**Kick-off: four-rotor crop-spraying drone**

We spray fields under contract, fly our own aircraft and repair them in our own workshop. Tractors cannot enter wet or terraced plots, and hired aircraft stand idle for days when something breaks. We want our own battery-powered, four-rotor sprayer with a 16 L tank. Plan for 300 a year across our depots.

**Use**
- Carry 16 L (16 kg) per flight and empty it in 4 minutes or less. The rotors' downwash should carry the spray into the crop.
- Fly at least 7 minutes with the tank full, then land with a fifth of the charge left.
- Total thrust of at least 1.8 times the full take-off weight.
- Survive a hard landing with a full tank, taken as three times its weight.

**Size and mass**
- Take off from a trailer deck 2.1 m square, blades included.
- Travel in a van bay of 850 x 850 x 650 mm without parts being removed.
- At most 22 kg with batteries and an empty tank, so that two people can lift it.

**Must fit**
- Two of our fleet packs per flight: 22.2 V, 16 Ah, 80 x 195 x 65 mm, 1.95 kg each, on QS10 connectors.

**Surroundings**
- 0 to 40 °C, sun, dust, pesticide and liquid fertiliser. Crews rinse the aircraft with a garden hose every evening.

**Repair**
- A blade is changed in the field within 5 minutes.
- A motor's electronics are changed in the workshop within an hour. No soldering in either case.

**Cost**
- Aim for a works cost of 4,000 euros without batteries, with tooling spread over three years' aircraft.

Processes and suppliers are open.

**Design reasoning**

## What 33 kg asks of four rotors

I budget 17 kg dry, so 33 kg full. Hover takes 33 x 9.81 / 4 = 81 N per rotor. I size each rotor for 178 N at 4000 rpm, which gives 4 x 178 / 324 = 2.2 times the weight.

- **Arm root:** 178 N x 557 mm from rotor to clamp edge = 99 N m. In a 40 x 36 mm tube that is 46 MPa.
- **Hinge:** 178 N x 350 mm = 62 N m.
- **Landing at three times the weight:** 243 N per leg.

## Rotor size against van and trailer

The deck would allow 1 m rotors. Their pods would then stand 771 mm from the centre. With the hinge at 325 mm, a folded arm would reach 54 mm below the floor. Moving the hinge out to regain clearance makes the folded square about 880 mm, too big for the van.

I take 864 mm propellers on a 1350 mm diagonal. Neighbouring discs clear each other by 91 mm, and a folded arm's lamp stays 41 mm off the floor.

| Choice | Taken | Alternative, and why it loses |
|---|---|---|
| Packs | In series, 44.4 V | Parallel, 22.2 V: a rotor's peak of 80 A becomes 160 A, beyond a 90 A plug |
| Fold | Downward, on a level pin under the arm | Sideways, on an upright pin: thrust works on the pin's play, and the latch must hold in flight |
| Motor electronics | In the pod, in the downwash | In the body: three phase leads per hinge, and some 48 W in a closed shell |
| Arms | Carbon tube, 0.92 kg in all | Aluminium tube of the same size: 1.60 kg |
| Frame plates | Phenolic laminate | Carbon laminate: stiffer, but dearer sheet; the cost aim decides |
| Tank | Rotomoulded | Blow moulded: closer sizes, but a dearer mould for 300 a year |

## A hinge that thrust closes

The pivot lies 34.5 mm under the arm's axis. Thrust presses the sleeves' faces together above it, so the latch is unloaded in flight. With about 55 mm between pin and contact, the pin carries 62 / 0.055 = 1.1 kN, or 11 MPa in double shear.

A dropped arm is far worse. About 2.2 kg falling some 355 mm brings 7.7 J onto the stop. I estimate up to 18 kN, which is 18,000 / (2 x 50.3) = 179 MPa in the 8 mm screw. The 12.9 shoulder screw bears 620 MPa. The steel-backed bushes see 173 of the 250 MPa they bear, and the fork's bores 162 of some 240. A drop test must still confirm the blow.

The latch hook has a 6° wedge that follows wear. A dowel in the butting faces stops roll.

## Direct drive, and where the thrust goes

| Per rotor | Needed | Available |
|---|---|---|
| Torque in hover, 2700 rpm | 3.1 N m | 3.5 N m rated |
| Torque at 4000 rpm | 6.7 N m | 7 N m peak |
| Phase current at 4000 rpm | 6.7 / 0.087 = 77 A | 80 A |

A 110 rpm/V outrunner needs no gearbox. Fresh packs would allow 110 x 50.4 = 5540 rpm unloaded, and blade flutter is estimated to start at 5000, so each motor controller caps the speed at 4000. At 19.0 kg dry, hover takes 3.3 N m. Margins of 4 to 6% on calculated values are thin, so torque, current and heat must be measured on a thrust stand before release.

Two 6901 bearings sit in one bore. Thrust passes through shaft head, circlip, inner rings and upper bearing to a 1.5 mm lip on the carrier. Torque goes from magnet ring to bell to hub, so the shaft carries none.

Blades swing on 8 mm shoulder screws, held at both ends by hub and top bar. Disc springs give the friction.

Spray can reach the windings through the bell's vents, and a short stops a rotor. The stators are therefore ordered with resin-sealed windings, and the bearings with a seal on each side.

## Sixteen litres under the frame

The tank rests on four brackets clamped to the legs, so on the ground its weight runs straight down them. The hard landing bends a leg at its socket's mouth with 243 N x 132 mm = 32 N m, or 69 MPa in the 20 x 16 mm carbon tube, with the relief from the tank's own weight left out.

Rotomoulding strays by about 1%. The brackets therefore have 8 x 6 mm slots, and tray, pump and flowmeter have 5.5 mm holes.

The packs sit in a recess in the tank's top, in a seat of 165 x 200 mm. They stand 12 mm proud, so the strap pulls them down.

Eight tips of 0.6 L/min pass 4.8 L/min, and the pump is rated at 5. The nozzles hang under the rotors, in the downwash.

## How the pieces are made

| Pieces | Material | Process and what it asks |
|---|---|---|
| Canopy, lower shell | ASA | Moulded; 2.5 mm wall, 1° draft, side holes drilled later |
| Main and access plates | Phenolic laminate | Routed flat |
| Root clamps, hinge halves, pod saddle and cap, leg sockets | 6061-T6 | Extruded, sawn, then drilled or milled; the section carries the shape |
| Controller housing and lid, hub, hub bar | 6061-T6 | Milled from flat bar |
| Stator carrier, rotor bell | 6061-T6 | Turned; critical seats in one chucking |
| Blades, skid tees | PA6-GF30 | Moulded; blade necks are fluted against thick sections |
| Tank | HDPE | Rotomoulded; threaded necks turned and spin-welded in |
| Filler cap | PP | Moulded; thread chased |
| Grommets, lead seals | EPDM | Mostly pressed; cable grommets cut from sheet |

Stators, magnet rings, pump, nozzles, avionics, carbon tubes, bearings and fasteners are bought.

## Leads and hoses through a folding arm

Two power leads and a signal lead run inside each arm, in a braided sleeve at the hinge. Waves in the outer tube supply the length that folding takes. The slot into the pod is 26 x 14 mm and passes the 21 x 10.4 mm motor plug. Its seal and the arm's slit grommet are laid round the leads afterwards. Hoses run outside in clips.

## Building and mending it

Each motor is built up on its stator carrier, screwed to its lid, and plugged into the controller as the pod closes. The arms then go into the lower clamp halves, followed by upper halves, plate, avionics and canopy. Legs, tank and skids come next, propellers and packs last.

For a controller change, canopy and access plate come off, the motor and signal plugs are pulled, and the hinge is opened to free the slit grommet. Pod cap, pin screws and lamp come off, and the pod slides off its tube with the leads. Saddle, lid and board are then unscrewed, which frees the seal's halves, and the board is lifted off its cured filler. A new board comes with its leads attached, and needs fresh filler.

## Check against the brief

| Target | Verdict |
|---|---|
| 16 L | To be tested by filling the first moulding |
| Empty in 4 min | To be tested; 16 / 4.8 = 3.3 min |
| Spray carried into the crop | To be tested |
| 7 min with a fifth left | To be tested; 0.8 x 16 Ah / 95 A = 8.1 min at 17 kg dry, about 7.4 min at 19.0 kg |
| Thrust 1.8 times weight | To be tested; 2.2 calculated at 17 kg dry, 2.1 at 19.0 kg |
| Hard landing | To be tested, sockets and plate included; at 19.0 kg dry each leg brings 257 N x 146 mm = 37.5 N m to the 3 mm plate, whose bending has to be worked out first |
| 2.1 m deck | Met: 1.82 m |
| Van bay | Met: about 750 x 750 x 550 mm of 850 x 850 x 650, with blades laid along the arms and nozzle rods swung 62° aside; at 90° they would widen it to about 845 mm, with hardly any room to load |
| 22 kg | Met: 17 kg budget; a piece-by-piece estimate gives 19.0 kg |
| Fleet packs | Met: 160 x 195 mm in a seat of 165 x 200, so 2.5 mm of play a side, and QS10 inlets |
| Blade and electronics changes | No soldering; times to be tested, with a filler that cures within the hour still to be chosen |
| Chemicals, rinsing, dust, sun, 0 to 40 °C | To be tested, hover at 40 °C included; the pods' bare aluminium, clamped on carbon tube, first needs anodising against fertiliser |
| 4,000 euros | Not costed; laminate plates, extrusions and the rotomoulded tank serve it, but quotes for 900 aircraft have to settle it |

These weak spots remain:
- The loss of one rotor brings the aircraft down. For each job the crew therefore sets the flight controller's fence round ground cleared of people, which takes in the plot, the trailer and the way between them. The controller's specification doesn't name a fence yet, and must.
- Pulling a battery plug is the only isolator, and it lies under the body, where an arm reaches in below the rotors. The flight controller therefore keeps them locked at power-up until they are armed from the transmitter, and stops them on the ground if its signal fails.
- The fold stop has no buffer, and each nozzle rod must be swung aside before folding. A dropped arm can crush a hand, so the hinge must slow its fall. This need is missed: how strongly, and where a damper clears the hose, is still to be worked out.

The model that follows has no such damper. That holds up its release, because crews work close to the arms.

design.py (build123d, millimetres) builds the pieces and their assembly, and ends with product, the parts list, where each made piece names the folder of its shop programs. Its other words: bodies: what moves as one, the first standing still; joins: how the copies of a body hold; joints: a tree, each at 0 in the pose drawn; stops: copies that meet at the end of a range; springs: their two ends; cables: drawn only; order: each copy with the way it comes from, and how far; show: about six seconds of the product at work; carries: the load of its use; yearly: how many are made in a year; spec: the ratings, loads, sizes and flows of such a product; drives: what moves each axis; tools: tool points with their payload; balances: it walks, flies, swims or balances. Part 1 of 4:

FILE: design.py
"""Four-rotor crop sprayer with a 16 L tank and arms that fold down."""

import functools
import math

from build123d import *


# ---------------------------------------------------------------- main sizes
ARM_Z = 490  # arm axes over the floor; the shells meet at this height
ROTOR_R, HINGE_R = 675, 325  # from the centre, along an arm
ARMS = {"front left": 225, "front right": 315, "rear right": 45, "rear left": 135}
HUB_TURN = {"front left": 94, "front right": 87, "rear right": 87, "rear left": 95}  # hub bar against its arm
TUBE_D, TUBE_BORE = 40, 36
GLUE, SLIDE = 0.1, 0.1  # play of a bonded seat, and of one that slides on and is clamped, on the diameter
PITCH = {3: 0.5, 4: 0.7, 5: 0.8, 6: 1}
CLEAR = {3: 3.4, 4: 4.5, 5: 5.5}
LEAD_IN, REAM_ROOM = 0.4, 0.6
BOND = 0.06  # play of a turned seat that is set in retaining compound
WAVE_T, WAVE_GAP = 0.5, 0.8  # DIN 137 B M6 wave washer, drawn flat, and the gap in which it presses
PIN_SCREW, PIN_SCREW_L, PIN_HOLE = 4, 5, 4.1  # ISO 4026 set screw whose tip stands in a tube's wall, and the hole there
SHOULDER_SCREWS, SHOULDER_NECK_L = {6: (5, 9.5, 3.86, 10, 4.5), 8: (6, 11, 4.6, 13, 5.5)}, 2.4  # ISO 7379: thread, its length, neck, head and its height

# ---------------------------------------------------------------- body shells, from the arm axes' crossing
WALL, DRAFT = 2.5, 1
LAP_H, LAP_LIP, LAP_PLAY = 3, 1.1, 0.2  # the canopy's lip hangs over a tongue of the lower shell
BODY_X, CORNER_R = 134, 155  # side and corner faces
PILLAR_FROM, PILLAR_TO, PILLAR_Y, PILLAR_R = 70, 88, 136, 6  # a rounded rib stands on either side of the nose, and of the tail
CORNER_SUM = round(CORNER_R * math.sqrt(2))
LOBE_PLAN = [(58, -116), (PILLAR_FROM, -PILLAR_Y, PILLAR_R), (PILLAR_TO, -PILLAR_Y, PILLAR_R), (PILLAR_TO + 1, PILLAR_TO + 1 - CORNER_SUM, 2), (BODY_X, BODY_X - CORNER_SUM)]
SPINE_PLAN = [(53, -128), (72, -108)]
PLAN_R, EDGE_R = 8, 5
CREASE_R = WALL / 2  # the creases are rounded, so that no wall is notched
DOME_R, LOBE_CROWN, LOBE_SHIFT, SPINE_CROWN = 350, 57, 40, 55.5
SHELL_DEPTH = 42
NOSE_X, NOSE_Y, NOSE_BACK, NOSE_DEPTH, NOSE_R = 52, 140, 112, 49, 4
BROW_SHOULDER, BROW_R, BROW_EDGE_R = 5.5, 4, 2.5  # a fuller edge would thin the lip under the shoulder
BROW = [(NOSE_X + 4, -5), (NOSE_X + 4, BROW_SHOULDER), (39, BROW_SHOULDER), (24, 14)]
GROMMET_D, GROMMET_SEAT, GROMMET_BORE, GROMMET_INSIDE = 52, 44, 39, 47.5
CANOPY_SCREW_Z, SHELL_SCREW_Z = 10, -12
CAMERA_Z, CAMERA_SCREW_X, CAMERA_LEAD_D = -12, 20, 8
CAMERA_W, CAMERA_H, CAMERA_DEPTH, LAMP_X, LAMP_D = 96, 28, 29, 33, 16
LEG_NOTCH = (83, 21, -31)  # inner edge, half width and top of the way for a leg socket
SKIRT_OPENING = (112, 106, 126)  # under the lower plate
SHUT_OFF = 4  # lean of the faces on which cavity and core shut

# ---------------------------------------------------------------- frame inside the shells
PLATE_T, DECK_T = 3, 2
CLAMP_Z = 24  # the plates' inner faces, above and below the arm axes
CLAMP_FROM, CLAMP_TO, CLAMP_Y, CLAMP_GAP = 68, 118, 29, 1
CLAMP_MID = (CLAMP_FROM + CLAMP_TO) / 2
CLAMP_BOLTS = [(x, y) for x in (76, 110) for y in (-24.5, 24.5)]
PLATE_PLAY, BAY_SEAL_T = 2.2, 2.4  # the lower plate follows the shell's wall, and a sponge strip round its edge shuts the bay
UPPER_PLATE, HATCH, DECK = (126, 108, 128), (54, 54, 62), (68, 68, 68)  # to the side, the front and the corners
STANDOFFS = [(61, 0), (0, 61), (-61, 0), (0, -61)]
POST_IN, POST_X, POST_Y, POST_T = 117, 121, 35, 8
POSTS = [(i, j * POST_Y) for i in (1, -1) for j in (1, -1)]
PDB_SIZE, PDB_T, PDB_LIFT, PDB_SCREW = 76, 3.2, 12, 31  # so high that a motor plug can be drawn back into its tube
PDB_HOLES = [(i * PDB_SCREW, j * PDB_SCREW) for i in (1, -1) for j in (1, -1)]
BATTERY_PADS, AUX_OUTLETS = [(-8, 8), (8, 8)], {"pump": (-10, -10), "power": (10, -10)}  # on the distribution board, as the aircraft lies
MID_TAP_AT, SENSE_AT = (-32, -19.5), (-19, -31)  # in the board's own frame: the lead from between the packs, and the socket for the flight controller's sense lead
BATTERY_WIRE, MOTOR_WIRE = 6.5, 3.3  # plated holes for the leads
OUTLET_PIN_R, XT90_PITCH, XT90_PIN, XT90_SIZE, XT90_GRIP = 24, 10.9, 3.8, (24, 21, 10.4), 12  # XT90 motor outlets, and what stands out of a plug
INLET_AT, QS10_SIZE, QS10_PITCH, INLET_SCREW = [(-17, 84), (17, 84)], (18, 40), 20, 26  # QS10 battery inlets
LEAD_HOLE_AT, LEAD_HOLE_D, BODY_TEE_X = (0, -88), 20, 88
GLAND_HOLES = {"pump": (0, 4, 4), "pump signal": (4.5, -0.5, 2.5), "flowmeter": (-4.5, -0.5, 2.5), "antenna": (0, -4.5, 2.5)}  # place and diameter of each lead
DECK_SLOT_Y, DECK_SLOT = 40, (36, 14)
FC_SIZE, PMU_SIZE, RX_SIZE = (72, 46, 15), (42, 26, 10), (50, 26, 9)
PMU_Y, RX_Y, TAPE_SIZE = -83, 83, (30, 22, 1)

# ---------------------------------------------------------------- arm hinge, from the middle of its butting faces
SLEEVE_L, SLEEVE_R, SLEEVE_FLAT, SLEEVE_BORE, SLEEVE_SEAT = 44, 23.5, 24.5, 35, 38
SLEEVE_SCREW_X = 37
SLEEVE_RELIEF = 1.5  # chamfer where the sleeved leads bend over the open hinge
SLEEVE_WAIST, SLEEVE_WAIST_SPAN = 22.8, (8, 31)  # the flanks are sunk between the band at the joint and the collar at the mouth
FORK_Y, FORK_GAP, TONGUE_Y = 15, 8.05, 7
GUIDE_D, GUIDE_SEAT, GUIDE_L, GUIDE_OUT, GUIDE_Z, GUIDE_SLOT = 4, 3.97, 10, 3, 23, (4.05, 5)  # a dowel in the butting faces keeps the spread arm from rolling
# An arm that is dropped (7.7 J) strikes its stop with some 210 N m, and puts 15 to 18 kN on the pivot: up to 180 MPa of shear in the 12.9 bolt, which bears 620,
# 170 MPa on the steel-backed bushes, which bear 250, and 160 MPa in the fork's bores
PIVOT_Z, PIVOT_D, BUSH_D, BUSH_L, BUSH_FLANGE = -34.5, 8, 10, 7.5, 15
FORK_LUG = [(-26, 10, 8.5), (-3, -15.5, 2.5), (10, -15.5, 1), (10, 0, 2.5), (5.4, 8, 0), (0, 8, 0)]  # from the pivot; its nose is the folded stop
TONGUE_LUG = [(26, 10, 8.5), (7, -12, 2.5), (-4, -12, 2.5), (-9, -7, 2.5), (-9, 3.5, 2.5), (-5.4, 8, 0), (0, 8, 0)]
HINGE_WASHER = (12, 6.4, 1.6)  # ISO 7089 M6
EAR_Y, EAR_GAP, EAR_FLOOR, EAR_TOP = 11, 5.2, 27, 39.5
PIN_D, PIN_SEAT, PIN_Z, CATCH_X, LATCH_X = 5, 4.97, 33.5, -9, 15
LATCH_T, LATCH_LIFT, FOLD = 10, 18, 90
HOOK_WEDGE, HOOK_RAMP, HOOK_TIP, HOOK_THROAT = 6, 35, 30.5, 37.5  # the self-locking wedge draws the faces together and follows their wear
HOOK_FACE = [(CATCH_X - PIN_D / 2 / math.cos(math.radians(HOOK_WEDGE)) + (z - PIN_Z) * math.tan(math.radians(HOOK_WEDGE)), z) for z in (HOOK_THROAT, HOOK_TIP)]
LATCH_OUTLINE = [(*HOOK_FACE[0], 2.2), (*HOOK_FACE[1], 0.5), (-13.5, HOOK_TIP, 1), (-20.5, HOOK_TIP + 7 * math.tan(math.radians(HOOK_RAMP)), 1.5), (-19, 47, 2), (-10, 47, 2), (-3, 42, 6), (22, 42, 8),
                 (37, 55, 3), (45, 53, 3), (43, 35.8, 0), (41, 35.15, 0), (38, 38, 2.2), (25, 38, 2.2), (20, 27.8, 4), (3, 27.8, 3), (-4.5, HOOK_THROAT, 2.2)]
SPRING_X, SPRING_D, SPRING_WIRE, SPRING_SEAT, SPRING_FROM, SPRING_TO, SPRING_FREE = 32, 7.5, 0.9, 8, 25, 42, 23
CLIP_R, CLIP_W, CLIP_WALL, CLIP_EYE_Z, CLIP_SCREW_Z, CLIP_SLIT = (230, 468), 6, 2.2, -33, -25.5, 1.2
HOSE_D, MAIN_D, SUCTION_D = 6, 8, 14  # 6 x 4, 8 x 6 and 14 x 10
BARB_D, HOSE_GRIP = {MAIN_D: 6.5, SUCTION_D: 10.5}, 10
CABLE_GRIP_R, CABLE_GRIP_T, GRIP_POWER, GRIP_SIGNAL, GRIP_SLIT = HINGE_R - 30, 10, (3.5, -8), (0, -3), 0.3  # strain relief just inside the hinge, its holes and slits
BATTERY_LEAD_D, POWER_LEAD_D, SIGNAL_LEAD_D = 8, 4.2, 2.5
BRAID_R, BRAID_D, SLEEVE_LEADS_Z = (HINGE_R - 16, HINGE_R + 70), 15, -7  # braided sleeve round the leads in the hinge
MAST_R, MAST_PIVOT, MAST_L, MAST_FOLD = 205, (25, 19), 122, 135

# ---------------------------------------------------------------- pod, from the rotor axis at the arm axis
TUBE_END, LEAD_X, LEAD_SLOT = 30, 37, (26, 14)  # the leads rise past the tube's end, through a slot that passes their XT90 plug
LEAD_SEAT_RIM, LEAD_SEAT_DEPTH, LEAD_SLEEVE_L = 1, 3.2, 4  # the saddle squeezes the two halves of their seal into this seat of the housing
SADDLE_FROM, SADDLE_TO, SADDLE_R, SADDLE_TOP_Y, SADDLE_MOUTH = -28, 48, 23, 20, 15.5
SADDLE_TOP, SADDLE_BORE, LENS_STOP = 24, 37, 35  # between TUBE_END and LENS_STOP the bore stays as extruded, and is the stop of both
# The cap's flanges shut on the saddle's at about 0.3 N m, so the milled gap sets the grip, not the screws. At their 2 N m the tube is held against 40 N m of twist,
# with 70 MPa in the saddle and 90 in the cap
FLANGE_Y, SADDLE_FLANGE, POD_CLAMP_GAP, KEEL_Y, KEEL_Z = 32, (-15, -9), 0.2, 15, -31
CAP_FLANGE, CAP_BACK = (-21, SADDLE_FLANGE[0] - POD_CLAMP_GAP), [(4.5, -25), (22, -21)]
KEEL_T, KEEL_HOLE_D, KEEL_HOLES = 2.5, 3, [(x, y) for x in (-22, -6, 24) for y in (-11, 11)]
POD_CLAMP_SCREWS = [(x, y) for x in (-17, 10, 37) for y in (-27.5, 27.5)]
SADDLE_SCREWS, SADDLE_SEAT_Z = [(x, y) for x in (-8, 23) for y in (-11, 11)], 20.4
SADDLE_SLOTS, SADDLE_SLOT, SADDLE_HOLE_X, POD_PIN_X, LAMP_PIN_X = (-12, 26), (4, 14), 13, -1, 39
CASE_FROM, CASE_TO, CASE_Y, CASE_R, CASE_WALL = -82, 48, 30, 6, 2
SPOT_D, SPOT_DEPTH = 6, 3.5  # counterbores for M3 heads
CASE_FLOOR, CASE_TOP, LID_TOP, HUMP_FROM, HUMP_TOP, HUMP_CHAMFER = 29, 39, 44, -53, 48, 1.5
DIMPLE_D, DIMPLE_PITCH, DIMPLE_ROWS, DIMPLE_SPAN = 1.8, 3, 4, (-69, 39)  # texture of the housing's flanks
LID_SCREWS, HUMP_SCREWS, CASE_BOSS_R = [(x, y) for x in (-42, 42) for y in (-25, 25)], [(-76, -24), (-76, 24)], 4.5
HUMP_TAP, CARRIER_TAP, KEEL_TAP, SOCKET_TAP = 8, 9, 7, 9  # depths of blind threads
ESC_Z, ESC_T, ESC_PLAY = 30.5, 2, 1
ESC_SCREWS, ESC_LAND = [(x, y) for x in (-51.5, 32) for y in (-23.5, 23.5)], 4
FILLER_FROM, FILLER_TO, FILLER_Y, FILLER_T = -55, -13, 19, 0.5  # gap filler under the transistors
POWER_Y, SIGNAL_Y = 3.6, 9  # pads on the controller board, in one row: throttle, plus, minus and lamp from -y to +y
PHASE_X, PHASE_Y, PHASE_SLOT, PHASE_PIN, PHASE_SOCKET = -34, (-13, 0, 13), (8, 34), 4, (6, 6.2)  # the stator plugs into the board as the lid is shut
PHASE_PEG, PHASE_FLOAT, PHASE_WAIST = (2.5, 1.8), 0.4, (2.5, 3.5)  # each socket stands on a peg in the board, and its ring of lamellae floats in it
PEG_WELL = (8, 2.5)  # in the housing's floor, clear of each peg's solder
CASE_PINS, CASE_PIN_PLAY, BOARD_PLAY = [(-30, -23.5), (12, 23.5)], 0.03, 0.1  # two dowels of the housing locate board and lid, and enter the lid before the pins meet the lamellae
MOTOR_D, BAND_FROM, BAND_TO, BAND_BORE, MAGNET_BORE = 100, 47, 68, 96, 91
STATOR_D, STATOR_BORE, STATOR_FROM, STATOR_TO, STATOR_SLOTS, END_TURN = 90, 46, 49, 65, 36, 3
BEARING_BORE, BEARING_D, BEARING_W, BEARING_Z = 12, 24, 6, (47.5, 61.5)  # 6901
# A wave washer on the lid pushes the lower outer ring, which slides, the way that the thrust goes; both pass by the inner rings and their spacer to the upper bearing and the carrier's lip
PRELOAD_WASHER, PRELOAD_GAP, BEARING_SLIDE = (23.6, 20.8, 0.3), 1.5, 0.02  # 2.5 high when free, and 35 N in this gap; play of the H7 bore, in which the upper ring is bonded
CARRIER_TOP, CARRIER_LIP, CARRIER_COLLAR, CARRIER_SCREW_R = 69, 21, 50, 17.5
CARRIER_SCREWS = [(CARRIER_SCREW_R * math.cos(a), CARRIER_SCREW_R * math.sin(a)) for a in map(math.radians, (45, 135, 225, 315))]
PILOT_D, PILOT_TOP, PILOT_WELL = BEARING_D - 0.04, BEARING_Z[0] - PRELOAD_GAP, (20, 2)
KEY_D, KEY_SEAT, KEY_L, KEY_OUT, KEY_Z, KEY_ANGLE = 3, 2.97, 6, 1.5, 61.5, 45  # a dowel clocks the stator
PRESS, SHRINK = 0.04, 0.08  # interference of a press fit, and of the magnet ring, which heat tightens and frost leaves tight
BELL_RIM, BELL_CEILING, BELL_TOP, BELL_BOSS_R, BELL_SPIGOT = 73, 71, 78, 21, 65.5
VENTS, VENT_W, VENT_H, BELL_WALL = 16, 12, 2.5, 2.5
SHAFT_END, SHAFT_HEAD, SHAFT_HEAD_H, SHAFT_FILLET = 44.9, 16, 3, 0.6
HUB_TOP, HUB_R, EAR_R, HUB_BLOCK, HUB_WAIST, HUB_BORE, HUB_FLUTE = 89, 20, 13, (13, 11), 10, 10, 8.5
HUB_SCREWS = [(x, y) for x in (-6.5, 6.5) for y in (-14, 14)]
BLADE_R, ROOT_D, ROOT_T, WASHER_D, WASHER_T, BAR_T, BAR_SPINE = 32, 34, 10, 26, 1, 5, (44, 10, 1.5)
# Three disc springs DIN 2093 C 16, stacked in turn and 2.7 high when free, press the bar with 150 N, and still with 110 N after 0.5 mm of tolerance and creep
DISC_SPRING, DISCS, DISC_SEAT, DISC_SEAT_DEPTH = (16, 8.2, 0.4), 3, 16.5, 1.7
DISC_HIGH = DISC_SEAT_DEPTH / DISCS
BLADE_BUSH = (12, 8.05, ROOT_T - 0.2)  # moulded into the solid eye; a little short, so that the washers bear on the blade
BUSH_WEB = (24, 2)  # a knurled web round its middle anchors it, and halves the eye's wall, which would void at full thickness
BLADE_BOLT_D, BLADE_BOLT_L, BOLT_PLAY = 8, 20, 0.02  # hub and bar both carry the shoulder, so that its thread takes no bending
BOLT_SEAT_Z = HUB_TOP + 2 * WASHER_T + ROOT_T + BAR_T - BLADE_BOLT_L
HUB_BOSS_D, HUB_BOSS_Z = 12, 75.5  # lengthens the thread under each ear
BLADE_Z, BAR_Z = HUB_TOP + WASHER_T + ROOT_T / 2, HUB_TOP + 2 * WASHER_T + ROOT_T
HUB_POST_TOP = BAR_Z - 0.4  # clear of the bar, which must bear on the blades
BLADE_SWING = (-111, 113.9)  # until its neck meets the hub's post
BLADE_ROWS = [  # along the span from the pivot: leading edge y, trailing edge y, their heights, thickness
    (8, 13, -13, 0.1, 0.1, 9.2), (22, 15, -16, 0.7, -0.5, 10.4), (40, 20, -22, 2, -6, 8), (65, 26, -33, 4.5, -15, 5.8),
    (95, 29, -36, 5.5, -17, 5.4), (140, 28, -29, 5, -12, 5.4), (210, 24, -21, 4, -6.5, 5), (290, 18, -17, 3.5, -3, 4.2),
    (350, 13, -14, 3, -1.4, 3.1), (384, 9, -12, 2.8, -0.4, 2.3), (400, 2, -7, 2.2, 0.8, 1.6)]
BLADE_CONE, BLADE_CONE_SPAN = 3.5, (22, 95)  # the shank rises along the sum of thrust and centrifugal pull, which so takes most of the bending off the neck
FLUTE_W, FLUTE_DRAFT = 2, 1.5  # narrow flutes in the underside keep the deep neck mouldable; they run with the pull, and stay clear of the washers
BLADE_FLUTES = [((12, 8.5), (58, 15.3), 1.6), ((14.5, 2), (56, 8), 1.3), ((14, -4.5), (46, 0), 0.3)]  # start, end, floor
FOIL = [(0, 0, 0), (0.004, 0.8, 0), (0.14, 1.55, 0.05), (0.42, 0.9, 0.06), (0.75, 0.3, 0.04), (0.998, 0.5, 0), (1, 0, 0)]  # along the chord: thickness, camber
LENS_D, LENS_L, LENS_FROM, LENS_NOTCHES, LENS_FLUTES, LED_D = 42, 13.5, 50.5, 6, 12, 35.8
LENS_SPIGOT = LENS_FROM - LENS_STOP
LED_T, LAMP_SOCKET_X, LAMP_SOCKET, LAMP_PLUG = 1.6, -9, (4.5, 6, 6), (3.2, 4.6, 7)  # JST PH, two pins, on the lamp's back

# ---------------------------------------------------------------- nozzle rod, in the pod's frame
MOUNT_L, MOUNT_T, MOUNT_D, MOUNT_END, MOUNT_SCREW_X = 36, 4, 21, -80, 14
ROD_PIVOT_Z, ROD_FOLD, ROD_STOWED = KEEL_Z - MOUNT_T - MOUNT_D / 2, 90, 62  # the rod is swung aside before its arm is folded
SLEEVE_FACE, SLEEVE_SHOULDER, SLEEVE_ROUND, CHEEK_T, CHEEK_DROP = 2, 13, 12, 6, 7
ROD_D, ROD_BORE, ROD_TOP, ROD_END = 16, 12, -61, -205
ROD_PIN_Z, NOZZLE_SCREW_Z, NOZZLE_BOSS, NOZZLE_COLLAR = -71, ROD_END + 7, 11.5, 14  # both screws enter the rod's wall, and so aim the fans
ROD_BOLT_D, ROD_BOLT_L = 6, 10  # its shoulder seats in the sleeve
DROP_Z, DROP_R, DROP_ANGLE, DROP_OUT = -101, 18, 60, 24  # the hose's bend out of the rod
UNION_L, UNION_D, UNION_GRIP = 36, 13, 12
VALVE_Z, SWIVEL_Z, FORK_Z, TIP_ANGLE, TIP_FROM = -227, -250, -264, 35, 24

# ---------------------------------------------------------------- landing gear
SKID_X, SKID_Z, SKID_D, SKID_BORE, SKID_L = 259, 15, 16, 13, 470
FOAM_D, FOAM_BORE, FOAM_L, FOAM_Y = 30, 15.5, 100, (-178, 0, 178)
LEG_Y, LEG_TILT, LEG_D, LEG_BORE, LEG_FOOT, LEG_HEAD = 72, 18, 20, 16, 12, 8
LEG_RUN = (ARM_Z - CLAMP_Z - PLATE_T - SKID_Z) / math.cos(math.radians(LEG_TILT))  # skid axis to the lower plate
LEG_TOP_X = SKID_X - LEG_RUN * math.sin(math.radians(LEG_TILT))
SOCKET_L, SOCKET_FLAT, SOCKET_BOLT_Z = 44, 13.5, -32
SOCKET_HOLE = ((CLAMP_BOLTS[-1][0] + CLAMP_BOLTS[-1][1]) / math.sqrt(2), (CLAMP_BOLTS[-1][0] - CLAMP_BOLTS[-1][1]) / math.sqrt(2))  # shared with a clamp bolt
SOCKET_HOLES = [SOCKET_HOLE, (SOCKET_HOLE[0], 2 * LEG_Y - SOCKET_HOLE[1])]
TEE_WALL, TEE_Y, TEE_TOP, TEE_GAP, TEE_EAR, TEE_EAR_T, TEE_BOSS = 3, 17, 42, 0.5, (17, 33), 4.5, 12
TIE_HOSE, TIE_LEADS, TIE_ROOM, TIE_W, TIE_T = (300, 371), (314, 385), 7, 3.6, 1  # cable ties, along the front legs from the skid
BRACKET_T, BRACKET_R, BRACKET_TONGUE, BRACKET_LUG, BRACKET_SLIT = 14, 13.5, 6, (27, 7), 2
BRACKET_SCREW_X, BRACKET_STEP_X = 22.5, -17
BRACKET_SLOT, TANK_WASHER = (8, 6), (12, 4.3, 1.6)  # the tank's inserts may stray by 1%, 1.5 across and 0.7 along; DIN 7349 M4 washer

# ---------------------------------------------------------------- tank, from the floor
TANK_WALL, TANK_R, RECESS_R, POCKET_RIM_R, GUTTER_RIM_R, NECK_BLEND_R = 3, 8, 6, 5, 4, 3
TANK_TOP, TANK_BELT, TANK_BOTTOM, LEDGE_Z, LEDGE_X, TANK_SCREW_X = 315, 247, 152, 243, 142, 151
TANK_LEVELS = [  # centres of the corner radii: height, then (x, y) from front to rear
    (TANK_TOP - TANK_R, [(102, -104), (128, -96), (128, 205)]),
    (260, [(126.5, -237.5), (158.5, -179.5), (158.5, 204.5), (126.5, 257.5)]),
    (TANK_BELT, [(127, -238), (159, -180), (159, 205), (127, 258)]),
    (TANK_BOTTOM + TANK_R, [(130, -96), (130, 215)])]
NECK_Y, NECK_D, NECK_FROM, NECK_TOP = -190, 98, 301, 327
NECK_LEVELS = [(NECK_FROM + 0.5 - TANK_R, [(52, -242), (52, -136)]), (TANK_BELT - 2, [(54, -243), (54, -134)])]
RECESS_X, RECESS_Y, RECESS_Z = 92, (-86, 134), 259
GUTTER_X, GUTTER_FROM, GUTTER_TO = 16, (-58, 251), (300, 248.5)  # drains the recess to the rear: half width, and (y, z) of its floor
OUTLET_D, OUTLET_Z, SUMP_R, SUMP_Z = 30, 130, 60, 145
NECK_PITCH, OUTLET_PITCH, SPIGOT_FLANGE_T, WELD_PRESS = 4, 2, 2.5, 0.08
NECK = {"d": NECK_D, "pitch": NECK_PITCH, "length": NECK_TOP - NECK_FROM, "bore": 85, "mouth": (89, 4), "flange": 102, "seat": 94}  # spin-welded in, so that its thread can be cut
SPIGOT = {"d": OUTLET_D, "pitch": OUTLET_PITCH, "length": SUMP_Z - OUTLET_Z, "bore": 18, "mouth": (19, 1), "flange": 38, "seat": 24}
INSERT_D, INSERT_L = 5, 8
BREATHER_AT, BREATHER_D = (70, 182, TANK_TOP), 10
CAP_D, CAP_H, CAP_TOP_T, CAP_RIBS, CAP_DISH, CAP_DISH_DEPTH = 104, 27, 2.5, 20, 90, 0.5
CAP_THREAD, CAP_MOUTH = (-8, -18), NECK_D + 1  # under the cap's top, so that it comes off in four turns
CAP_SEAL_T, OUTLET_SEAL_T, SPONGE_SQUEEZE, SEAL_SQUEEZE, SEAL_SEAT, SEAL_SEAT_DEPTH = 3, 2, 0.3, 0.2, 93, 2  # squeeze as a share of the thickness; seat in the cap
STRAP_Y, STRAP_W, STRAP_T, ANCHOR_X, ANCHOR_SCREW, ANCHOR_SIZE = 30, 38, 1.5, 119, 28, (10, 68, 6)
PACK_SIZE, PACK_PLAY, PACK_LOOP = (80, 195, 65), 2.5, (56, 20, 22)  # play on each side, for packs that swell; a lifting loop
TRAY_T, TRAY_SCREW_X, TRAY_SCREW_Y = 3, 87, (-63, 111)
PACK_RISE = RECESS_Z + TRAY_T + PACK_SIZE[2] - TANK_TOP  # over the strap's anchors, so that it pulls the packs down
TRAY_RIM = 12
# The tank's inserts stray by up to 1.4 mm from each other: tray, pump and flowmeter have wide holes, the last two under ISO 7089 M4 washers, and the anchors slots
STRAY_HOLE_D, PUMP_WASHER, ANCHOR_HOLE = 5.5, (9, 4.3, 0.8), (6, CLEAR[4])
PUMP_Y, PUMP_FEET, METER_AT, METER_SCREW, FOOT_T, TANK_TEE_AT = 180, (31, 24), (-88, 48), 22, 3, (-88, -34)
TOP_INSERTS = ([(i * ANCHOR_X, STRAP_Y + j * ANCHOR_SCREW, TANK_TOP) for i in (1, -1) for j in (1, -1)]
               + [(i * TRAY_SCREW_X, y, RECESS_Z) for i in (1, -1) for y in TRAY_SCREW_Y])
BOTTOM_INSERTS = ([(i * TANK_SCREW_X, j * LEG_Y, LEDGE_Z) for i in (1, -1) for j in (1, -1)]
                  + [(i * PUMP_FEET[0], PUMP_Y + j * PUMP_FEET[1], TANK_BOTTOM) for i in (1, -1) for j in (1, -1)]
                  + [(METER_AT[0] + i * METER_SCREW, METER_AT[1], TANK_BOTTOM) for i in (1, -1)] + [(*TANK_TEE_AT, TANK_BOTTOM)])
BRACKET_X = SKID_X - (LEDGE_Z - SKID_Z) * math.tan(math.radians(LEG_TILT))  # the leg's axis at the tank's ledge
TEE_OFFSET, TEE_DROP, TEE_ARM, TEE_LUG = 11, 12, 24, 6  # push-in tee: its run beside and under its screw seat, its arms and its lug

UP, DOWN = (0, 0, 1), (0, 0, -1)
ON, UNDER = (Align.CENTER, Align.CENTER, Align.MIN), (Align.CENTER, Align.CENTER, Align.MAX)


# ================================================================ features
def sin(a):
    return math.sin(math.radians(a))


def cos(a):
    return math.cos(math.radians(a))


def turned(point, angle):
    x, y = point[:2]
    return (x * cos(angle) - y * sin(angle), x * sin(angle) + y * cos(angle), *point[2:])


def level(points, z):
    return [(x, y, z) for x, y in points]


def mirrored(half):
    """A whole outline from its right half, given as (x, y) or (x, y, corner radius)."""
    return [*half, *((-p[0], *p[1:]) for p in reversed(half) if p[0])]


def both_flanks(half):
    """An outline from its half on one side of the x axis."""
    return [*half, *((p[0], -p[1], *p[2:]) for p in reversed(half))]


def outline(points, r=0):
    """A face through points; a third number is that corner's radius."""
    if sum(a[0] * b[1] - a[1] * b[0] for a, b in zip(points, [*points[1:], points[0]])) < 0:
        points = points[::-1]
    corners = []
    for before, p, after in zip([points[-1], *points], points, [*points[1:], points[0]]):
        tip, radius = Vector(p[:2]), p[2] if len(p) > 2 else r
        a, b = (Vector(before[:2]) - tip).normalized(), (Vector(after[:2]) - tip).normalized()
        half = math.acos(max(a.dot(b), -1)) / 2
        run = radius / math.tan(half)
        corners.append([tip + a * run, tip + (a + b).normalized() * radius * (1 / math.sin(half) - 1), tip + b * run] if run > 1e-6 else [tip])
    edges = []
    for (p, q), corner, following in zip(zip(points, [*points[1:], points[0]]), corners, [*corners[1:], corners[0]]):
        if len(corner) > 1:
            edges.append(Edge.make_three_point_arc(*corner))
        if (gap := following[0] - corner[-1]).length > 1e-6:
            assert gap.dot(Vector(q[:2]) - Vector(p[:2])) > 0, f"the radii at {p} and {q} run into each other"
            edges.append(Edge.make_line(corner[-1], following[0]))
    return Face(Wire(edges))


def octagon(x, y, corner, r):
    run = corner * math.sqrt(2)
    return outline(mirrored([(run - y, -y), (x, x - run), (x, run - x), (run - y, y)]), r)


def round_arms(points):
    """Points given along one arm, for all four."""
    return [turned(p, a) for a in ARMS.values() for p in points]


def quartered(points):
    return [(i * x, j * y) for x, y in points for i in (1, -1) for j in (1, -1)]


def rod(at, along, d, length):
    return Solid.make_cylinder(d / 2, length, Plane(at, z_dir=along))


def drill(points, along, d, depth):
    add([rod(at, along, d, depth) for at in points], mode=Mode.SUBTRACT)


def tap(points, along, m, depth, blind=True):
    """Tapped holes; a blind one is drilled three pitches deeper."""
    drill(points, along, m, depth)
    if blind:
        drill(points, along, m - PITCH[m], depth + 3 * PITCH[m])


def ream(points, along, d, depth):
    """Blind reamed holes, with the end of the drill's hole under them."""
    drill(points, along, d, depth)
    drill(points, along, round(d - 0.2, 1), depth + REAM_ROOM)


def spin(profile, mode=Mode.ADD, at=Location()):
    """Revolves an (r, z) outline about z."""
    add(at * Solid.revolve(Plane.XZ * outline(profile), 360, Axis.Z), mode=mode)


def lead_in(at, along, d, size=LEAD_IN):
    add(Solid.make_cone(d / 2 + size, d / 2 - 0.1, size + 0.1, Plane(at, z_dir=along)), mode=Mode.SUBTRACT)


def make_ring(d, bore, length):
    with BuildPart() as ring:
        Cylinder(d / 2, length, align=ON)
        Hole(bore / 2)
    return ring.part


# ================================================================ body shells
def shell_plans(inset):
    """Right lobe, left lobe, spine and nose at the seam."""
    lobe = both_flanks(LOBE_PLAN)
    nose = mirrored([(NOSE_X, -NOSE_Y), (NOSE_X, -NOSE_BACK)])
    plans = [outline(lobe, PLAN_R), outline([(-x, *rest) for x, *rest in lobe], PLAN_R), outline(mirrored(both_flanks(SPINE_PLAN)), PLAN_R), outline(nose, NOSE_R + 1)]
    return [Face(p.outer_wire().offset_2d(-inset)) if inset else p for p in plans]


def seam_plan(inset, nose=True):
    """The plans as one face, rounded where they run into each other."""
    plans = shell_plans(0)[:4 if nose else 3]
    corners = [Vector(v) for p in plans for v in p.vertices()]
    with BuildSketch() as plan:
        add(plans)
        fillet([v for v in plan.vertices() if Vector(v) not in corners], CREASE_R)
    return Face(plan.face().outer_wire().offset_2d(-inset)) if inset else plan.face()


@functools.cache
def canopy_body(inset):
    *hoods, nose = shell_plans(inset)
    blocks = []
    for plan, shift, crown in zip(hoods, (LOBE_SHIFT, -LOBE_SHIFT, 0), (LOBE_CROWN, LOBE_CROWN, SPINE_CROWN)):
        with BuildPart() as hood:
            extrude(plan, crown + 2, dir=UP, taper=DRAFT)
            with Locations((shift, 0, crown - DOME_R)):
                Sphere(DOME_R - inset, rotation=(0, 90, 0), mode=Mode.INTERSECT)
            fillet(hood.faces().filter_by(GeomType.SPHERE).edges(), EDGE_R - inset)
        blocks.append(hood.part)
    with BuildPart() as whole:
        extrude(nose, 20, dir=UP, taper=DRAFT)
        brow = outline(mirrored(BROW), BROW_R)
        extrude(Plane.XZ * (Face(brow.outer_wire().offset_2d(-inset)) if inset else brow), NOSE_Y + 5, dir=(0, -1, 0), mode=Mode.INTERSECT)
        fillet(whole.edges(Select.NEW), CREASE_R if inset else BROW_EDGE_R)
        for block in blocks[::-1]:
            add(block)
            fillet(whole.edges(Select.NEW), CREASE_R + inset)
    return whole.part


@functools.cache
def tray_body(inset):
    blocks = []
    for plan, depth, r in ((seam_plan(inset, nose=False), SHELL_DEPTH, EDGE_R), (shell_plans(inset)[-1], NOSE_DEPTH, NOSE_R)):
        with BuildPart() as tub:
            extrude(plan, depth - inset, dir=UP, taper=DRAFT)
            fillet(tub.faces().sort_by(Axis.Z)[-1].edges(), r - inset)
        blocks.append(tub.part.mirror(Plane.XY))
    with BuildPart() as whole:
        add(blocks[0])
        add(blocks[1])
        fillet(whole.edges(Select.NEW), CREASE_R + inset)
    return whole.part


def arm_ways():
    return [rod(turned((CORNER_R - 8, 0, 0), a), turned((1, 0, 0), a), GROMMET_SEAT, 14) for a in ARMS.values()]


def notch_pads(side):
    """The core's steel in the arm notches of the canopy (1) or the lower shell (-1): its ends lean, and shut on the cavity."""
    ends = [Plane(turned((CORNER_R, 0, side * GROMMET_SEAT / 2), a), z_dir=turned((cos(SHUT_OFF), 0, side * sin(SHUT_OFF)), a)) for a in ARMS.values()]
    return [way.split(end, Keep.BOTTOM) for way, end in zip(arm_ways(), ends)]


def on_wall(across, z, side=1):
    """Point and outward normal on the drafted wall that stands `across` from the centre at the seam: (distance, z) for both."""
    return (side * (across - abs(z) * sin(DRAFT) / cos(DRAFT)), z), (side * cos(DRAFT), math.copysign(sin(DRAFT), z))


def side_screws(z):
    """Seats of the screws that hold a shell on the side posts."""
    seats = [(on_wall(BODY_X, z, side), y) for side, y in POSTS]
    return [Plane((p[0], y, p[1]), z_dir=(n[0], 0, n[1])) for (p, n), y in seats]


def camera_seat():
    p, n = on_wall(NOSE_Y, CAMERA_Z, -1)
    return Plane((0, *p), x_dir=(1, 0, 0), z_dir=(0, *n))


def shell_holes(z):
    """Holes that are drilled after moulding: point, direction, diameter."""
    holes = [(s.origin, -s.z_dir, CLEAR[3]) for s in side_screws(z)]
    if z < 0:
        seat = camera_seat()
        holes += [(seat.from_local_coords((x, 0, 0)), -seat.z_dir, d) for x, d in ((-CAMERA_SCREW_X, CLEAR[3]), (0, CAMERA_LEAD_D), (CAMERA_SCREW_X, CLEAR[3]))]
    return holes


def make_canopy(drilled=True):
    with BuildPart() as canopy:
        add(canopy_body(0))
        add(canopy_body(WALL), mode=Mode.SUBTRACT)
        extrude(seam_plan(LAP_LIP), LAP_H + LAP_PLAY, dir=UP, mode=Mode.SUBTRACT)
        add(arm_ways(), mode=Mode.SUBTRACT)
        for at, along, d in shell_holes(CANOPY_SCREW_Z) if drilled else ():
            drill([at - along], along, d, WALL + 2)
    return canopy.part


def floor_opening():
    """The skirt is open under the lower plate, and notched for the leg sockets."""
    inner, half, top = LEG_NOTCH
    with BuildPart() as way:
        with BuildSketch(Plane.XY.offset(-NOSE_DEPTH - 1)):
            add(octagon(*SKIRT_OPENING, 8))
        extrude(amount=top + NOSE_DEPTH + 1, taper=SHUT_OFF)
        with BuildSketch(Plane.XY.offset(-NOSE_DEPTH - 1)):
            with GridLocations(2 * inner + 60, 2 * LEG_Y, 2, 2):
                RectangleRounded(60, 2 * half, 4)
        extrude(amount=top + NOSE_DEPTH + 1, taper=SHUT_OFF)
    return way.part


def make_lower_shell(drilled=True):
    with BuildPart() as shell:
        add(tray_body(0))
        add(tray_body(WALL), mode=Mode.SUBTRACT)
        with BuildSketch():
            add(seam_plan(LAP_LIP + LAP_PLAY))
            add(tray_body(WALL).faces().sort_by(Axis.Z)[-1], mode=Mode.SUBTRACT)
            with PolarLocations(CORNER_R, len(ARMS), ARMS["rear right"]):
                Rectangle(20, GROMMET_SEAT + 2 * LAP_PLAY, mode=Mode.SUBTRACT)
        extrude(amount=LAP_H)
        add([*arm_ways(), floor_opening()], mode=Mode.SUBTRACT)
        for at, along, d in shell_holes(SHELL_SCREW_Z) if drilled else ():
            drill([at - along], along, d, WALL + 2)
    return shell.part


def make_arm_grommet():
    bore, seat, rim = GROMMET_BORE / 2, GROMMET_SEAT / 2, GROMMET_D / 2
    inside = -WALL - 0.6
    with BuildPart() as grommet:
        spin([(bore, inside - 2), (GROMMET_INSIDE / 2, inside - 2, 0.8), (GROMMET_INSIDE / 2, inside), (seat, inside), (seat, 0), (rim, 0), (rim, 3, 1.5), (bore + 2, 5, 1), (bore, 5)])
    return grommet.part


# ================================================================ tank
def rounded_block(levels, r):
    """A faceted body whose corners are balls of radius r round the given centres."""
    with BuildPart() as block:
        ConvexPolyhedron([(i * x, y, z) for z, row in levels for x, y in row for i in (1, -1)], align=Align.NONE)
        offset(amount=r, kind=Kind.ARC)
    return block.part


def bracket_pocket(inset):
    """Open downward and to the side; its roof is the ledge that lies on a leg's bracket."""
    with BuildPart() as pocket:
        with BuildSketch(Plane.XY.offset(TANK_BOTTOM - 20)):
            RectangleRounded(70 + 2 * inset, 48 + 2 * inset, 14 + inset)
        extrude(amount=LEDGE_Z + inset - TANK_BOTTOM + 20, taper=2)
        fillet(pocket.faces().sort_by(Axis.Z)[-1].edges(), RECESS_R + inset)
    return pocket.part


@functools.cache
def tank_body(inset):
    """The tank's outside, or with an inset the room in it."""
    floor = RECESS_Z + RECESS_R
    recess = [(floor, [(RECESS_X, y) for y in RECESS_Y]), (floor + 80, [(RECESS_X + 4, RECESS_Y[0] - 4), (RECESS_X + 4, RECESS_Y[1] + 4)])]
    gutter = [*((z + RECESS_R, [(GUTTER_X, y)]) for y, z in (GUTTER_FROM, GUTTER_TO)), (floor + 80, [(GUTTER_X + 4, GUTTER_FROM[0] - 4), (GUTTER_X + 4, GUTTER_TO[0])])]
    with BuildPart() as tank:
        add(rounded_block(TANK_LEVELS, TANK_R - inset))
        add(rounded_block(recess, RECESS_R + inset), mode=Mode.SUBTRACT)
        fillet(tank.edges(Select.NEW), RECESS_R - inset)
        add(rounded_block(gutter, RECESS_R + inset), mode=Mode.SUBTRACT)
        fillet(tank.edges(Select.NEW), GUTTER_RIM_R - inset)
        add([Pos(x, y) * bracket_pocket(inset) for x, y in quartered([(LEDGE_X + 25, LEG_Y)])], mode=Mode.SUBTRACT)
        fillet(tank.edges(Select.NEW), POCKET_RIM_R - inset)
        add(rounded_block(NECK_LEVELS, TANK_R - inset))
        fillet(tank.edges(Select.NEW), NECK_BLEND_R + inset)
        spin([(0, NECK_FROM - inset), (CAP_D / 2 + 1 + inset / 2, NECK_FROM - inset, 2 + inset), (CAP_D / 2 + 14 + inset / 2, NECK_FROM - inset + 15), (0, NECK_FROM - inset + 15)], Mode.SUBTRACT, Pos(0, NECK_Y))
        spin([(0, SUMP_Z + inset), (SPIGOT["flange"] / 2 + 3, SUMP_Z + inset, 10 - inset), (SUMP_R, TANK_BOTTOM + inset + 1), (0, TANK_BOTTOM + inset + 1)])
        r, depth = INSERT_D / 2 + inset, INSERT_L + 1 + inset
        with Locations(*[Plane(at, z_dir=DOWN) for at in TOP_INSERTS], *BOTTOM_INSERTS):
            spin([(0, -1), (r, -1), (r, depth, inset), (0, depth)], Mode.SUBTRACT)  # moulded pockets for the threaded inserts
    return tank.part


TANK_OPENINGS = [((0, NECK_Y, NECK_FROM), DOWN, NECK["seat"]), ((0, 0, SUMP_Z), UP, SPIGOT["seat"]), (BREATHER_AT, DOWN, BREATHER_D)]


def make_tank():
    with BuildPart() as tank:
        add(tank_body(0))
        add(tank_body(TANK_WALL), mode=Mode.SUBTRACT)
        for at, along, d in TANK_OPENINGS:
            drill([at], along, d, TANK_WALL + 1)
    return tank.part


def spigot_relief(d, pitch, **_):
    """Diameter and far end of the relief between flange and thread."""
    return d - 1.4 * pitch, SPIGOT_FLANGE_T + 1.5 * pitch


def make_spigot(d, pitch, length, bore, mouth, flange, seat):
    """Origin on the tank's face; the mouth is a step in the bore, on which the neck carries its strainer."""
    relief, start = spigot_relief(d, pitch)
    with BuildPart() as spigot:
        spin([(bore / 2, -TANK_WALL), ((seat + WELD_PRESS) / 2, -TANK_WALL), ((seat + WELD_PRESS) / 2, 0), (flange / 2, 0), (flange / 2, SPIGOT_FLANGE_T), (relief / 2, SPIGOT_FLANGE_T),
              (relief / 2, start), (d / 2, start), (d / 2, length - pitch / 2), (d / 2 - pitch / 2, length), (bore / 2, length)])
        drill([(0, 0, length)], DOWN, *mouth)
    return spigot.part


def make_filler_neck():
    return make_spigot(**NECK)


def make_outlet_spigot():
    return make_spigot(**SPIGOT)


def make_filler_cap():
    """Origin under its top. The thread is 98 x 4."""
    skirt = CAP_H - CAP_TOP_T
    with BuildPart() as cap:
        spin([(0, -skirt), (CAP_D / 2 + 1.2, -skirt), (CAP_D / 2 + 1.2, 2 - skirt), (CAP_D / 2, 2 - skirt), (CAP_D / 2 - 0.6, CAP_TOP_T, 3), (0, CAP_TOP_T)])
        with Locations((0, 0, CAP_TOP_T)):
            Cone(CAP_DISH / 2, CAP_DISH / 2 + 2, CAP_DISH_DEPTH, align=UNDER, mode=Mode.SUBTRACT)  # dished top inside a low rim
        with PolarLocations(CAP_D / 2 - 1.2, CAP_RIBS):
            with Locations((0, 0, 1 - skirt)):
                Cone(2.2, 1.7, skirt - 5, align=ON)  # grip ribs
        drill([(0, 0, 0)], DOWN, SEAL_SEAT, SEAL_SEAT_DEPTH)
        drill([(0, 0, -SEAL_SEAT_DEPTH)], DOWN, NECK_D, skirt)
        drill([(0, 0, CAP_THREAD[1])], DOWN, CAP_MOUTH, skirt)
    return cap.part


# ================================================================ propeller
def foil(row, side, hand):
    """Control points of a blade section's upper (1) or lower (-1) face, or of its camber line (0)."""
    s, lead, trail, high, low, t = row
    camber = min((high - low) * 4, lead - trail)
    rise = (min(max(s, BLADE_CONE_SPAN[0]), BLADE_CONE_SPAN[1]) - BLADE_CONE_SPAN[0]) * math.tan(math.radians(BLADE_CONE))
    return [(s, hand * (lead + u * (trail - lead)), rise + high + u * (low - high) + c * camber + side * k * t / 2) for u, k, c in FOIL]


def make_blade(hand=1):
    """hand 1 turns anticlockwise from above, -1 clockwise. At 4000 rpm it pulls 2.6 kN: 45 MPa beside the bush and 30 in the neck; in hover 21 and 16.

    The sections are deep enough, and their mass far enough forward, that it doesn't flutter below 5000 rpm even in damp, warm, glass-filled nylon (4.5 GPa).
    """
    with BuildPart() as blade:
        add(Solid.make_loft([Wire([Edge.make_bezier(*foil(row, side, hand)) for side in (1, -1)]) for row in BLADE_ROWS]))
        spin([(0, -ROOT_T / 2), (ROOT_D / 2 - 0.1, -ROOT_T / 2, 1), (ROOT_D / 2, 0.25), (ROOT_D / 2 - 0.1, ROOT_T / 2, 1), (0, ROOT_T / 2)], at=Rot(0, 0, 180))
        Hole(BLADE_BUSH[0] / 2)
        Cylinder(BUSH_WEB[0] / 2, BUSH_WEB[1], mode=Mode.SUBTRACT)
        for (x, y), (far_x, far_y), floor in BLADE_FLUTES:
            run = Vector(far_x - x, hand * (far_y - y))
            with BuildSketch(Plane(Vector(x, hand * y, floor) + run / 2, x_dir=run, z_dir=DOWN)):
                SlotCenterToCenter(run.length, FLUTE_W)
            extrude(amount=ROOT_T, taper=-FLUTE_DRAFT, mode=Mode.SUBTRACT)
    return blade.part


def make_blade_bush():
    with BuildPart() as bush:
        Cylinder(BLADE_BUSH[0] / 2, BLADE_BUSH[2])
        Cylinder(BUSH_WEB[0] / 2, BUSH_WEB[1])
        Hole(BLADE_BUSH[1] / 2)
    return bush.part


def make_blade_ccw():
    return make_blade(1)


def make_blade_cw():
    return make_blade(-1)

# ================================================================ frame, all of it
def frame_holes():
    """Holes that both main plates have: (points, diameter)."""
    posts = [(side * POST_X, y) for side, y in POSTS]
    return [(round_arms(CLAMP_BOLTS), CLEAR[4]), (round_arms([(CLAMP_MID, 0)]) + posts + STANDOFFS, CLEAR[3])]


def lower_plate_holes():
    inlets = [(x, y + j * INLET_SCREW) for x, y in INLET_AT for j in (1, -1)]
    return frame_holes() + [(quartered(SOCKET_HOLES[1:]) + [(BODY_TEE_X, 0), (-BODY_TEE_X, 0)], CLEAR[4]), ([turned(p, 45) for p in PDB_HOLES] + inlets, CLEAR[3])]


def lower_plate_outline():
    return Face(seam_plan(WALL).outer_wire().offset_2d(-PLATE_PLAY))


def inlet_outline(play=0):
    """The two cut corners at the plus pin are the key."""
    x, y = QS10_SIZE[0] / 2 + play, QS10_SIZE[1] / 2 + play
    return outline(mirrored([(x - 5, -y), (x, 5 - y), (x, y)]), 2.2)


INLETS = [Pos(x, y) * Rot(0, 0, 180 * (x < 0)) for x, y in INLET_AT]  # the left one is turned round, so that either pack fits either inlet


def make_lower_plate():
    with BuildPart() as plate:
        with BuildSketch():
            add(lower_plate_outline())
            with Locations(*INLETS):
                add(inlet_outline(0.2), mode=Mode.SUBTRACT)
            with Locations(LEAD_HOLE_AT):
                Circle(LEAD_HOLE_D / 2, mode=Mode.SUBTRACT)
        extrude(amount=PLATE_T)
        for points, d in lower_plate_holes():
            drill(level(points, 0), UP, d, PLATE_T)
    return plate.part


def make_bay_seal():
    with BuildPart() as seal:
        with BuildSketch():
            add(seam_plan(WALL + PLATE_PLAY - BAY_SEAL_T))
            add(lower_plate_outline(), mode=Mode.SUBTRACT)
        extrude(amount=PLATE_T)
    return seal.part


def make_upper_plate():
    with BuildPart() as plate:
        with BuildSketch():
            add(octagon(*UPPER_PLATE, 6))
            add(octagon(*HATCH, 6), mode=Mode.SUBTRACT)
        extrude(amount=PLATE_T)
        for points, d in frame_holes():
            drill(level(points, 0), UP, d, PLATE_T)
    return plate.part


def make_access_plate():
    with BuildPart() as plate:
        with BuildSketch():
            add(octagon(*DECK, 5))
            with Locations((0, DECK_SLOT_Y), (0, -DECK_SLOT_Y)):
                SlotOverall(*DECK_SLOT, mode=Mode.SUBTRACT)
        extrude(amount=DECK_T)
        drill(level(STANDOFFS, 0), UP, CLEAR[3], DECK_T)
    return plate.part


def root_clamp_section():
    with BuildSketch() as section:
        add(outline(mirrored([(CLAMP_Y, CLAMP_GAP / 2), (CLAMP_Y, CLAMP_Z)]), 0.5))
        with BuildSketch(mode=Mode.SUBTRACT) as voids:
            add(outline(mirrored([(CLAMP_Y - 2, 5), (CLAMP_Y - 2, CLAMP_Z - 2.5)])))
            Circle(TUBE_D / 2 + 2.5, mode=Mode.SUBTRACT)
            fillet(voids.vertices(), 1)
        Circle(TUBE_D / 2, mode=Mode.SUBTRACT)
    return section.face()


def make_root_clamp():
    with BuildPart() as clamp:
        extrude(Plane.YZ.offset(CLAMP_FROM) * root_clamp_section(), CLAMP_TO - CLAMP_FROM, dir=(1, 0, 0))
        drill(level(CLAMP_BOLTS, CLAMP_Z), DOWN, CLEAR[4], CLAMP_Z)
        tap([(CLAMP_MID, 0, CLAMP_Z)], DOWN, 3, 6, blind=False)
    return clamp.part


def side_post_section():
    inside = BODY_X - WALL
    foot = on_wall(inside, CLAMP_Z)[0][0]
    return outline([(POST_IN, -CLAMP_Z), (foot, -CLAMP_Z), (inside, 0), (foot, CLAMP_Z), (POST_IN, CLAMP_Z)])


def side_post_holes():
    """Tapped M3: point, direction, depth."""
    holes = [((POST_X, 0, j * CLAMP_Z), (0, 0, -j), 7) for j in (1, -1)]
    for z in (CANOPY_SCREW_Z, SHELL_SCREW_Z):
        p, n = on_wall(BODY_X, z)
        holes.append(((p[0] - WALL * n[0], 0, p[1] - WALL * n[1]), (-n[0], 0, -n[1]), 7))
    return holes


def make_side_post():
    with BuildPart() as post:
        extrude(Plane.XZ * side_post_section(), POST_T / 2, both=True)
        for at, along, depth in side_post_holes():
            tap([Vector(at) - Vector(along) * 0.1], along, 3, depth + 0.1)
    return post.part


def distribution_outline():
    return outline(both_flanks(mirrored([(PDB_SIZE / 2, PDB_SIZE / 2)])), 4)


def make_distribution_board():
    with BuildPart() as board:
        extrude(distribution_outline(), PDB_T)
        drill(level(PDB_HOLES, 0), UP, 3.2, PDB_T)
        drill([turned((x, y, 0), -ARMS["rear right"]) for x, y in BATTERY_PADS], UP, BATTERY_WIRE, PDB_T)
        drill([turned((OUTLET_PIN_R, j * XT90_PITCH / 2, 0), 90 * k) for k in range(4) for j in (1, -1)], UP, XT90_PIN, PDB_T)
    return board.part


def make_damping_tape():
    with BuildPart() as tape:
        with BuildSketch():
            RectangleRounded(*TAPE_SIZE[:2], 2)
        extrude(amount=TAPE_SIZE[2])
    return tape.part


# ================================================================ arms
INNER_TUBE = (CLAMP_FROM + 4, HINGE_R - SLEEVE_L + SLEEVE_SEAT)  # it begins where a motor plug can be drawn and lifted out
OUTER_TUBE = (HINGE_R + SLEEVE_L - SLEEVE_SEAT, ROTOR_R + TUBE_END)
INNER_TUBE_HOLES = [((CLAMP_MID, 0, TUBE_D / 2), DOWN, 3.2, TUBE_D), ((HINGE_R - SLEEVE_SCREW_X, -TUBE_D / 2, 0), (0, 1, 0), 3.2, TUBE_D)]
OUTER_TUBE_HOLES = [((HINGE_R + SLEEVE_SCREW_X, -TUBE_D / 2, 0), (0, 1, 0), 3.2, TUBE_D), ((ROTOR_R + POD_PIN_X, -TUBE_D / 2, 0), (0, 1, 0), PIN_HOLE, TUBE_D)]


def make_tube(d, bore, span, along, holes, lead=0):
    with BuildPart() as tube:
        start = Vector(along) * span[0]
        add(rod(start, along, d, span[1] - span[0]))
        if lead:
            chamfer(tube.edges().filter_by(GeomType.CIRCLE), lead)
        drill([start], along, bore, span[1] - span[0])
        for at, way, size, depth in holes:
            drill([Vector(at) - Vector(way) * 3], way, size, depth + 3)
    return tube.part


def make_inner_tube():
    return make_tube(TUBE_D, TUBE_BORE, INNER_TUBE, (1, 0, 0), INNER_TUBE_HOLES, LEAD_IN)


def make_outer_tube():
    return make_tube(TUBE_D, TUBE_BORE, OUTER_TUBE, (1, 0, 0), OUTER_TUBE_HOLES, LEAD_IN)


def make_cable_grommet():
    """Slit through its holes, so that it is laid round the finished leads; the tube squeezes the slits shut."""
    with BuildPart() as grommet:  # grips the leads, and keeps spray out of the body
        with BuildSketch():
            Circle(TUBE_BORE / 2 + 0.5)
            for at, d in (*((p, POWER_LEAD_D) for p in mirrored([GRIP_POWER])), (GRIP_SIGNAL, SIGNAL_LEAD_D)):
                with Locations(at):
                    Circle(d / 2, mode=Mode.SUBTRACT)
                    Rectangle(GRIP_SLIT, TUBE_BORE, rotation=180 * (at == GRIP_SIGNAL), align=(Align.CENTER, Align.MAX), mode=Mode.SUBTRACT)
        extrude(amount=CABLE_GRIP_T)
    return grommet.part


def hinge_section(side, stock=0):
    """Extrusion of the fork (-1) or the tongue (1), with `stock` on the faces that fit."""
    lug, low = (FORK_Y, PIVOT_Z + FORK_LUG[1][1]) if side < 0 else (TONGUE_Y + stock, PIVOT_Z + TONGUE_LUG[1][1])
    fins = [(lug, low, 0.5), (FORK_GAP - stock, low), (FORK_GAP - stock, -SLEEVE_FLAT)] if side < 0 else [(FORK_Y, -SLEEVE_FLAT, 0.5), (lug, -SLEEVE_FLAT), (lug, low)]
    with BuildSketch() as section:
        Circle(SLEEVE_R)
        RectangleRounded(2 * SLEEVE_FLAT, 10, 1)
        add(outline(mirrored([(EAR_Y, 0), (EAR_Y, EAR_TOP, 1), (EAR_GAP, EAR_TOP, 0.5), (EAR_GAP, EAR_FLOOR)])))
        add(outline(mirrored([(FORK_Y, 0), *fins])))
        Circle(SLEEVE_BORE / 2, mode=Mode.SUBTRACT)
    return section.face()


def hinge_edges(side):
    """Lower and upper edge of the fork (-1) or the tongue (1), seen from the side, each from the mouth to the butting face."""
    lug = FORK_LUG if side < 0 else TONGUE_LUG
    ears = [(-SLEEVE_L, SLEEVE_FLAT), (-25, SLEEVE_FLAT, 8.5), (-16, EAR_TOP, 5), (0, EAR_TOP, 3)] if side < 0 else [(SLEEVE_L, EAR_FLOOR), (28, EAR_FLOOR, 8.5), (21, EAR_TOP, 5), (8, EAR_TOP, 5), (0, EAR_FLOOR + 2, 2)]
    return [(side * SLEEVE_L, -SLEEVE_FLAT), *((x, PIVOT_Z + z, r) for x, z, r in lug)], [*ears, (0, EAR_FLOOR)]


def hinge_flank(side):
    lower, upper = hinge_edges(side)
    return outline([*lower, *upper[::-1]])


def hinge_bores(side):
    """Mouth and diameter of the pivot's bore and of the pin's."""
    if side < 0:
        return [((0, FORK_Y, PIVOT_Z), PIVOT_D), ((CATCH_X, EAR_Y, PIN_Z), PIN_SEAT)]
    return [((0, TONGUE_Y, PIVOT_Z), BUSH_D), ((LATCH_X, EAR_Y, PIN_Z), PIN_SEAT)]


def guide_slot():
    """Close across the arm, and long enough upright for the dowel to swing out."""
    return Plane.YZ * Pos(0, GUIDE_Z) * outline(mirrored([(GUIDE_SLOT[0] / 2, j * GUIDE_SLOT[1] / 2) for j in (-1, 1)]), 1.6)


def make_hinge_half(side):
    mouth, inward = (side * SLEEVE_L, 0, 0), (-side, 0, 0)
    with BuildPart() as half:
        extrude(Plane.YZ * hinge_section(side), SLEEVE_L, both=True)
        extrude(Plane.XZ * hinge_flank(side), SLEEVE_FLAT + 1, both=True, mode=Mode.INTERSECT)
        for j in (1, -1):
            with BuildSketch(Plane.XY):
                add(outline([(side * x, j * y) for x, y in zip((*SLEEVE_WAIST_SPAN, *SLEEVE_WAIST_SPAN[::-1]), (SLEEVE_WAIST, SLEEVE_WAIST, SLEEVE_FLAT, SLEEVE_FLAT))]))
            extrude(amount=SLEEVE_R, both=True, mode=Mode.SUBTRACT)
        drill([mouth], inward, TUBE_D + GLUE, SLEEVE_SEAT)
        lead_in(mouth, inward, TUBE_D + GLUE)
        lead_in((0, 0, 0), (side, 0, 0), SLEEVE_BORE, SLEEVE_RELIEF)
        tap([(side * SLEEVE_SCREW_X, -SLEEVE_FLAT, 0)], (0, 1, 0), 3, 2 * SLEEVE_FLAT, blind=False)
        for (x, y, z), d in hinge_bores(side):
            drill([(x, y, z)], (0, -1, 0), d, 2 * y)
            lead_in((x, y, z), (0, -1, 0), d)
        if side < 0:
            ream([(0, 0, GUIDE_Z)], (-1, 0, 0), GUIDE_SEAT, GUIDE_L - GUIDE_OUT)
        else:
            extrude(guide_slot(), GUIDE_OUT + 0.5, dir=(1, 0, 0), mode=Mode.SUBTRACT)
            drill([(SPRING_X, 0, EAR_FLOOR)], DOWN, SPRING_SEAT, EAR_FLOOR - SPRING_FROM)
    return half.part


def make_hinge_fork():
    return make_hinge_half(-1)


def make_hinge_tongue():
    return make_hinge_half(1)


def make_latch():
    with BuildPart() as latch:
        extrude(Plane.XZ * outline(LATCH_OUTLINE), LATCH_T / 2, both=True)
        drill([(LATCH_X, -LATCH_T / 2, PIN_Z)], (0, 1, 0), PIN_D + 0.05, LATCH_T)
        drill([(SPRING_X, 0, SPRING_TO)], DOWN, SPRING_SEAT, 6)
    return latch.part


def make_latch_spring():
    return make_ring(SPRING_D, SPRING_D - 2 * SPRING_WIRE, SPRING_TO - SPRING_FROM)


CLIP_NECK, CLIP_BOSS = 4, 5.5  # the neck that the screw draws shut: under its head, and where its thread grips


def clip_section():
    with BuildSketch() as section:
        Circle(TUBE_D / 2 + CLIP_WALL)
        add(outline([(CLIP_BOSS, CLIP_EYE_Z), (CLIP_BOSS, -TUBE_D / 2), (-CLIP_NECK, -TUBE_D / 2), (-CLIP_NECK, CLIP_EYE_Z)]))
        with Locations((0, CLIP_EYE_Z)):
            Circle(HOSE_D / 2 + CLIP_WALL + 0.3)
            Circle(HOSE_D / 2 + 0.3, mode=Mode.SUBTRACT)
        Circle(TUBE_D / 2, mode=Mode.SUBTRACT)
        Rectangle(CLIP_SLIT, 45, align=(Align.CENTER, Align.MAX), mode=Mode.SUBTRACT)
    return section.face()
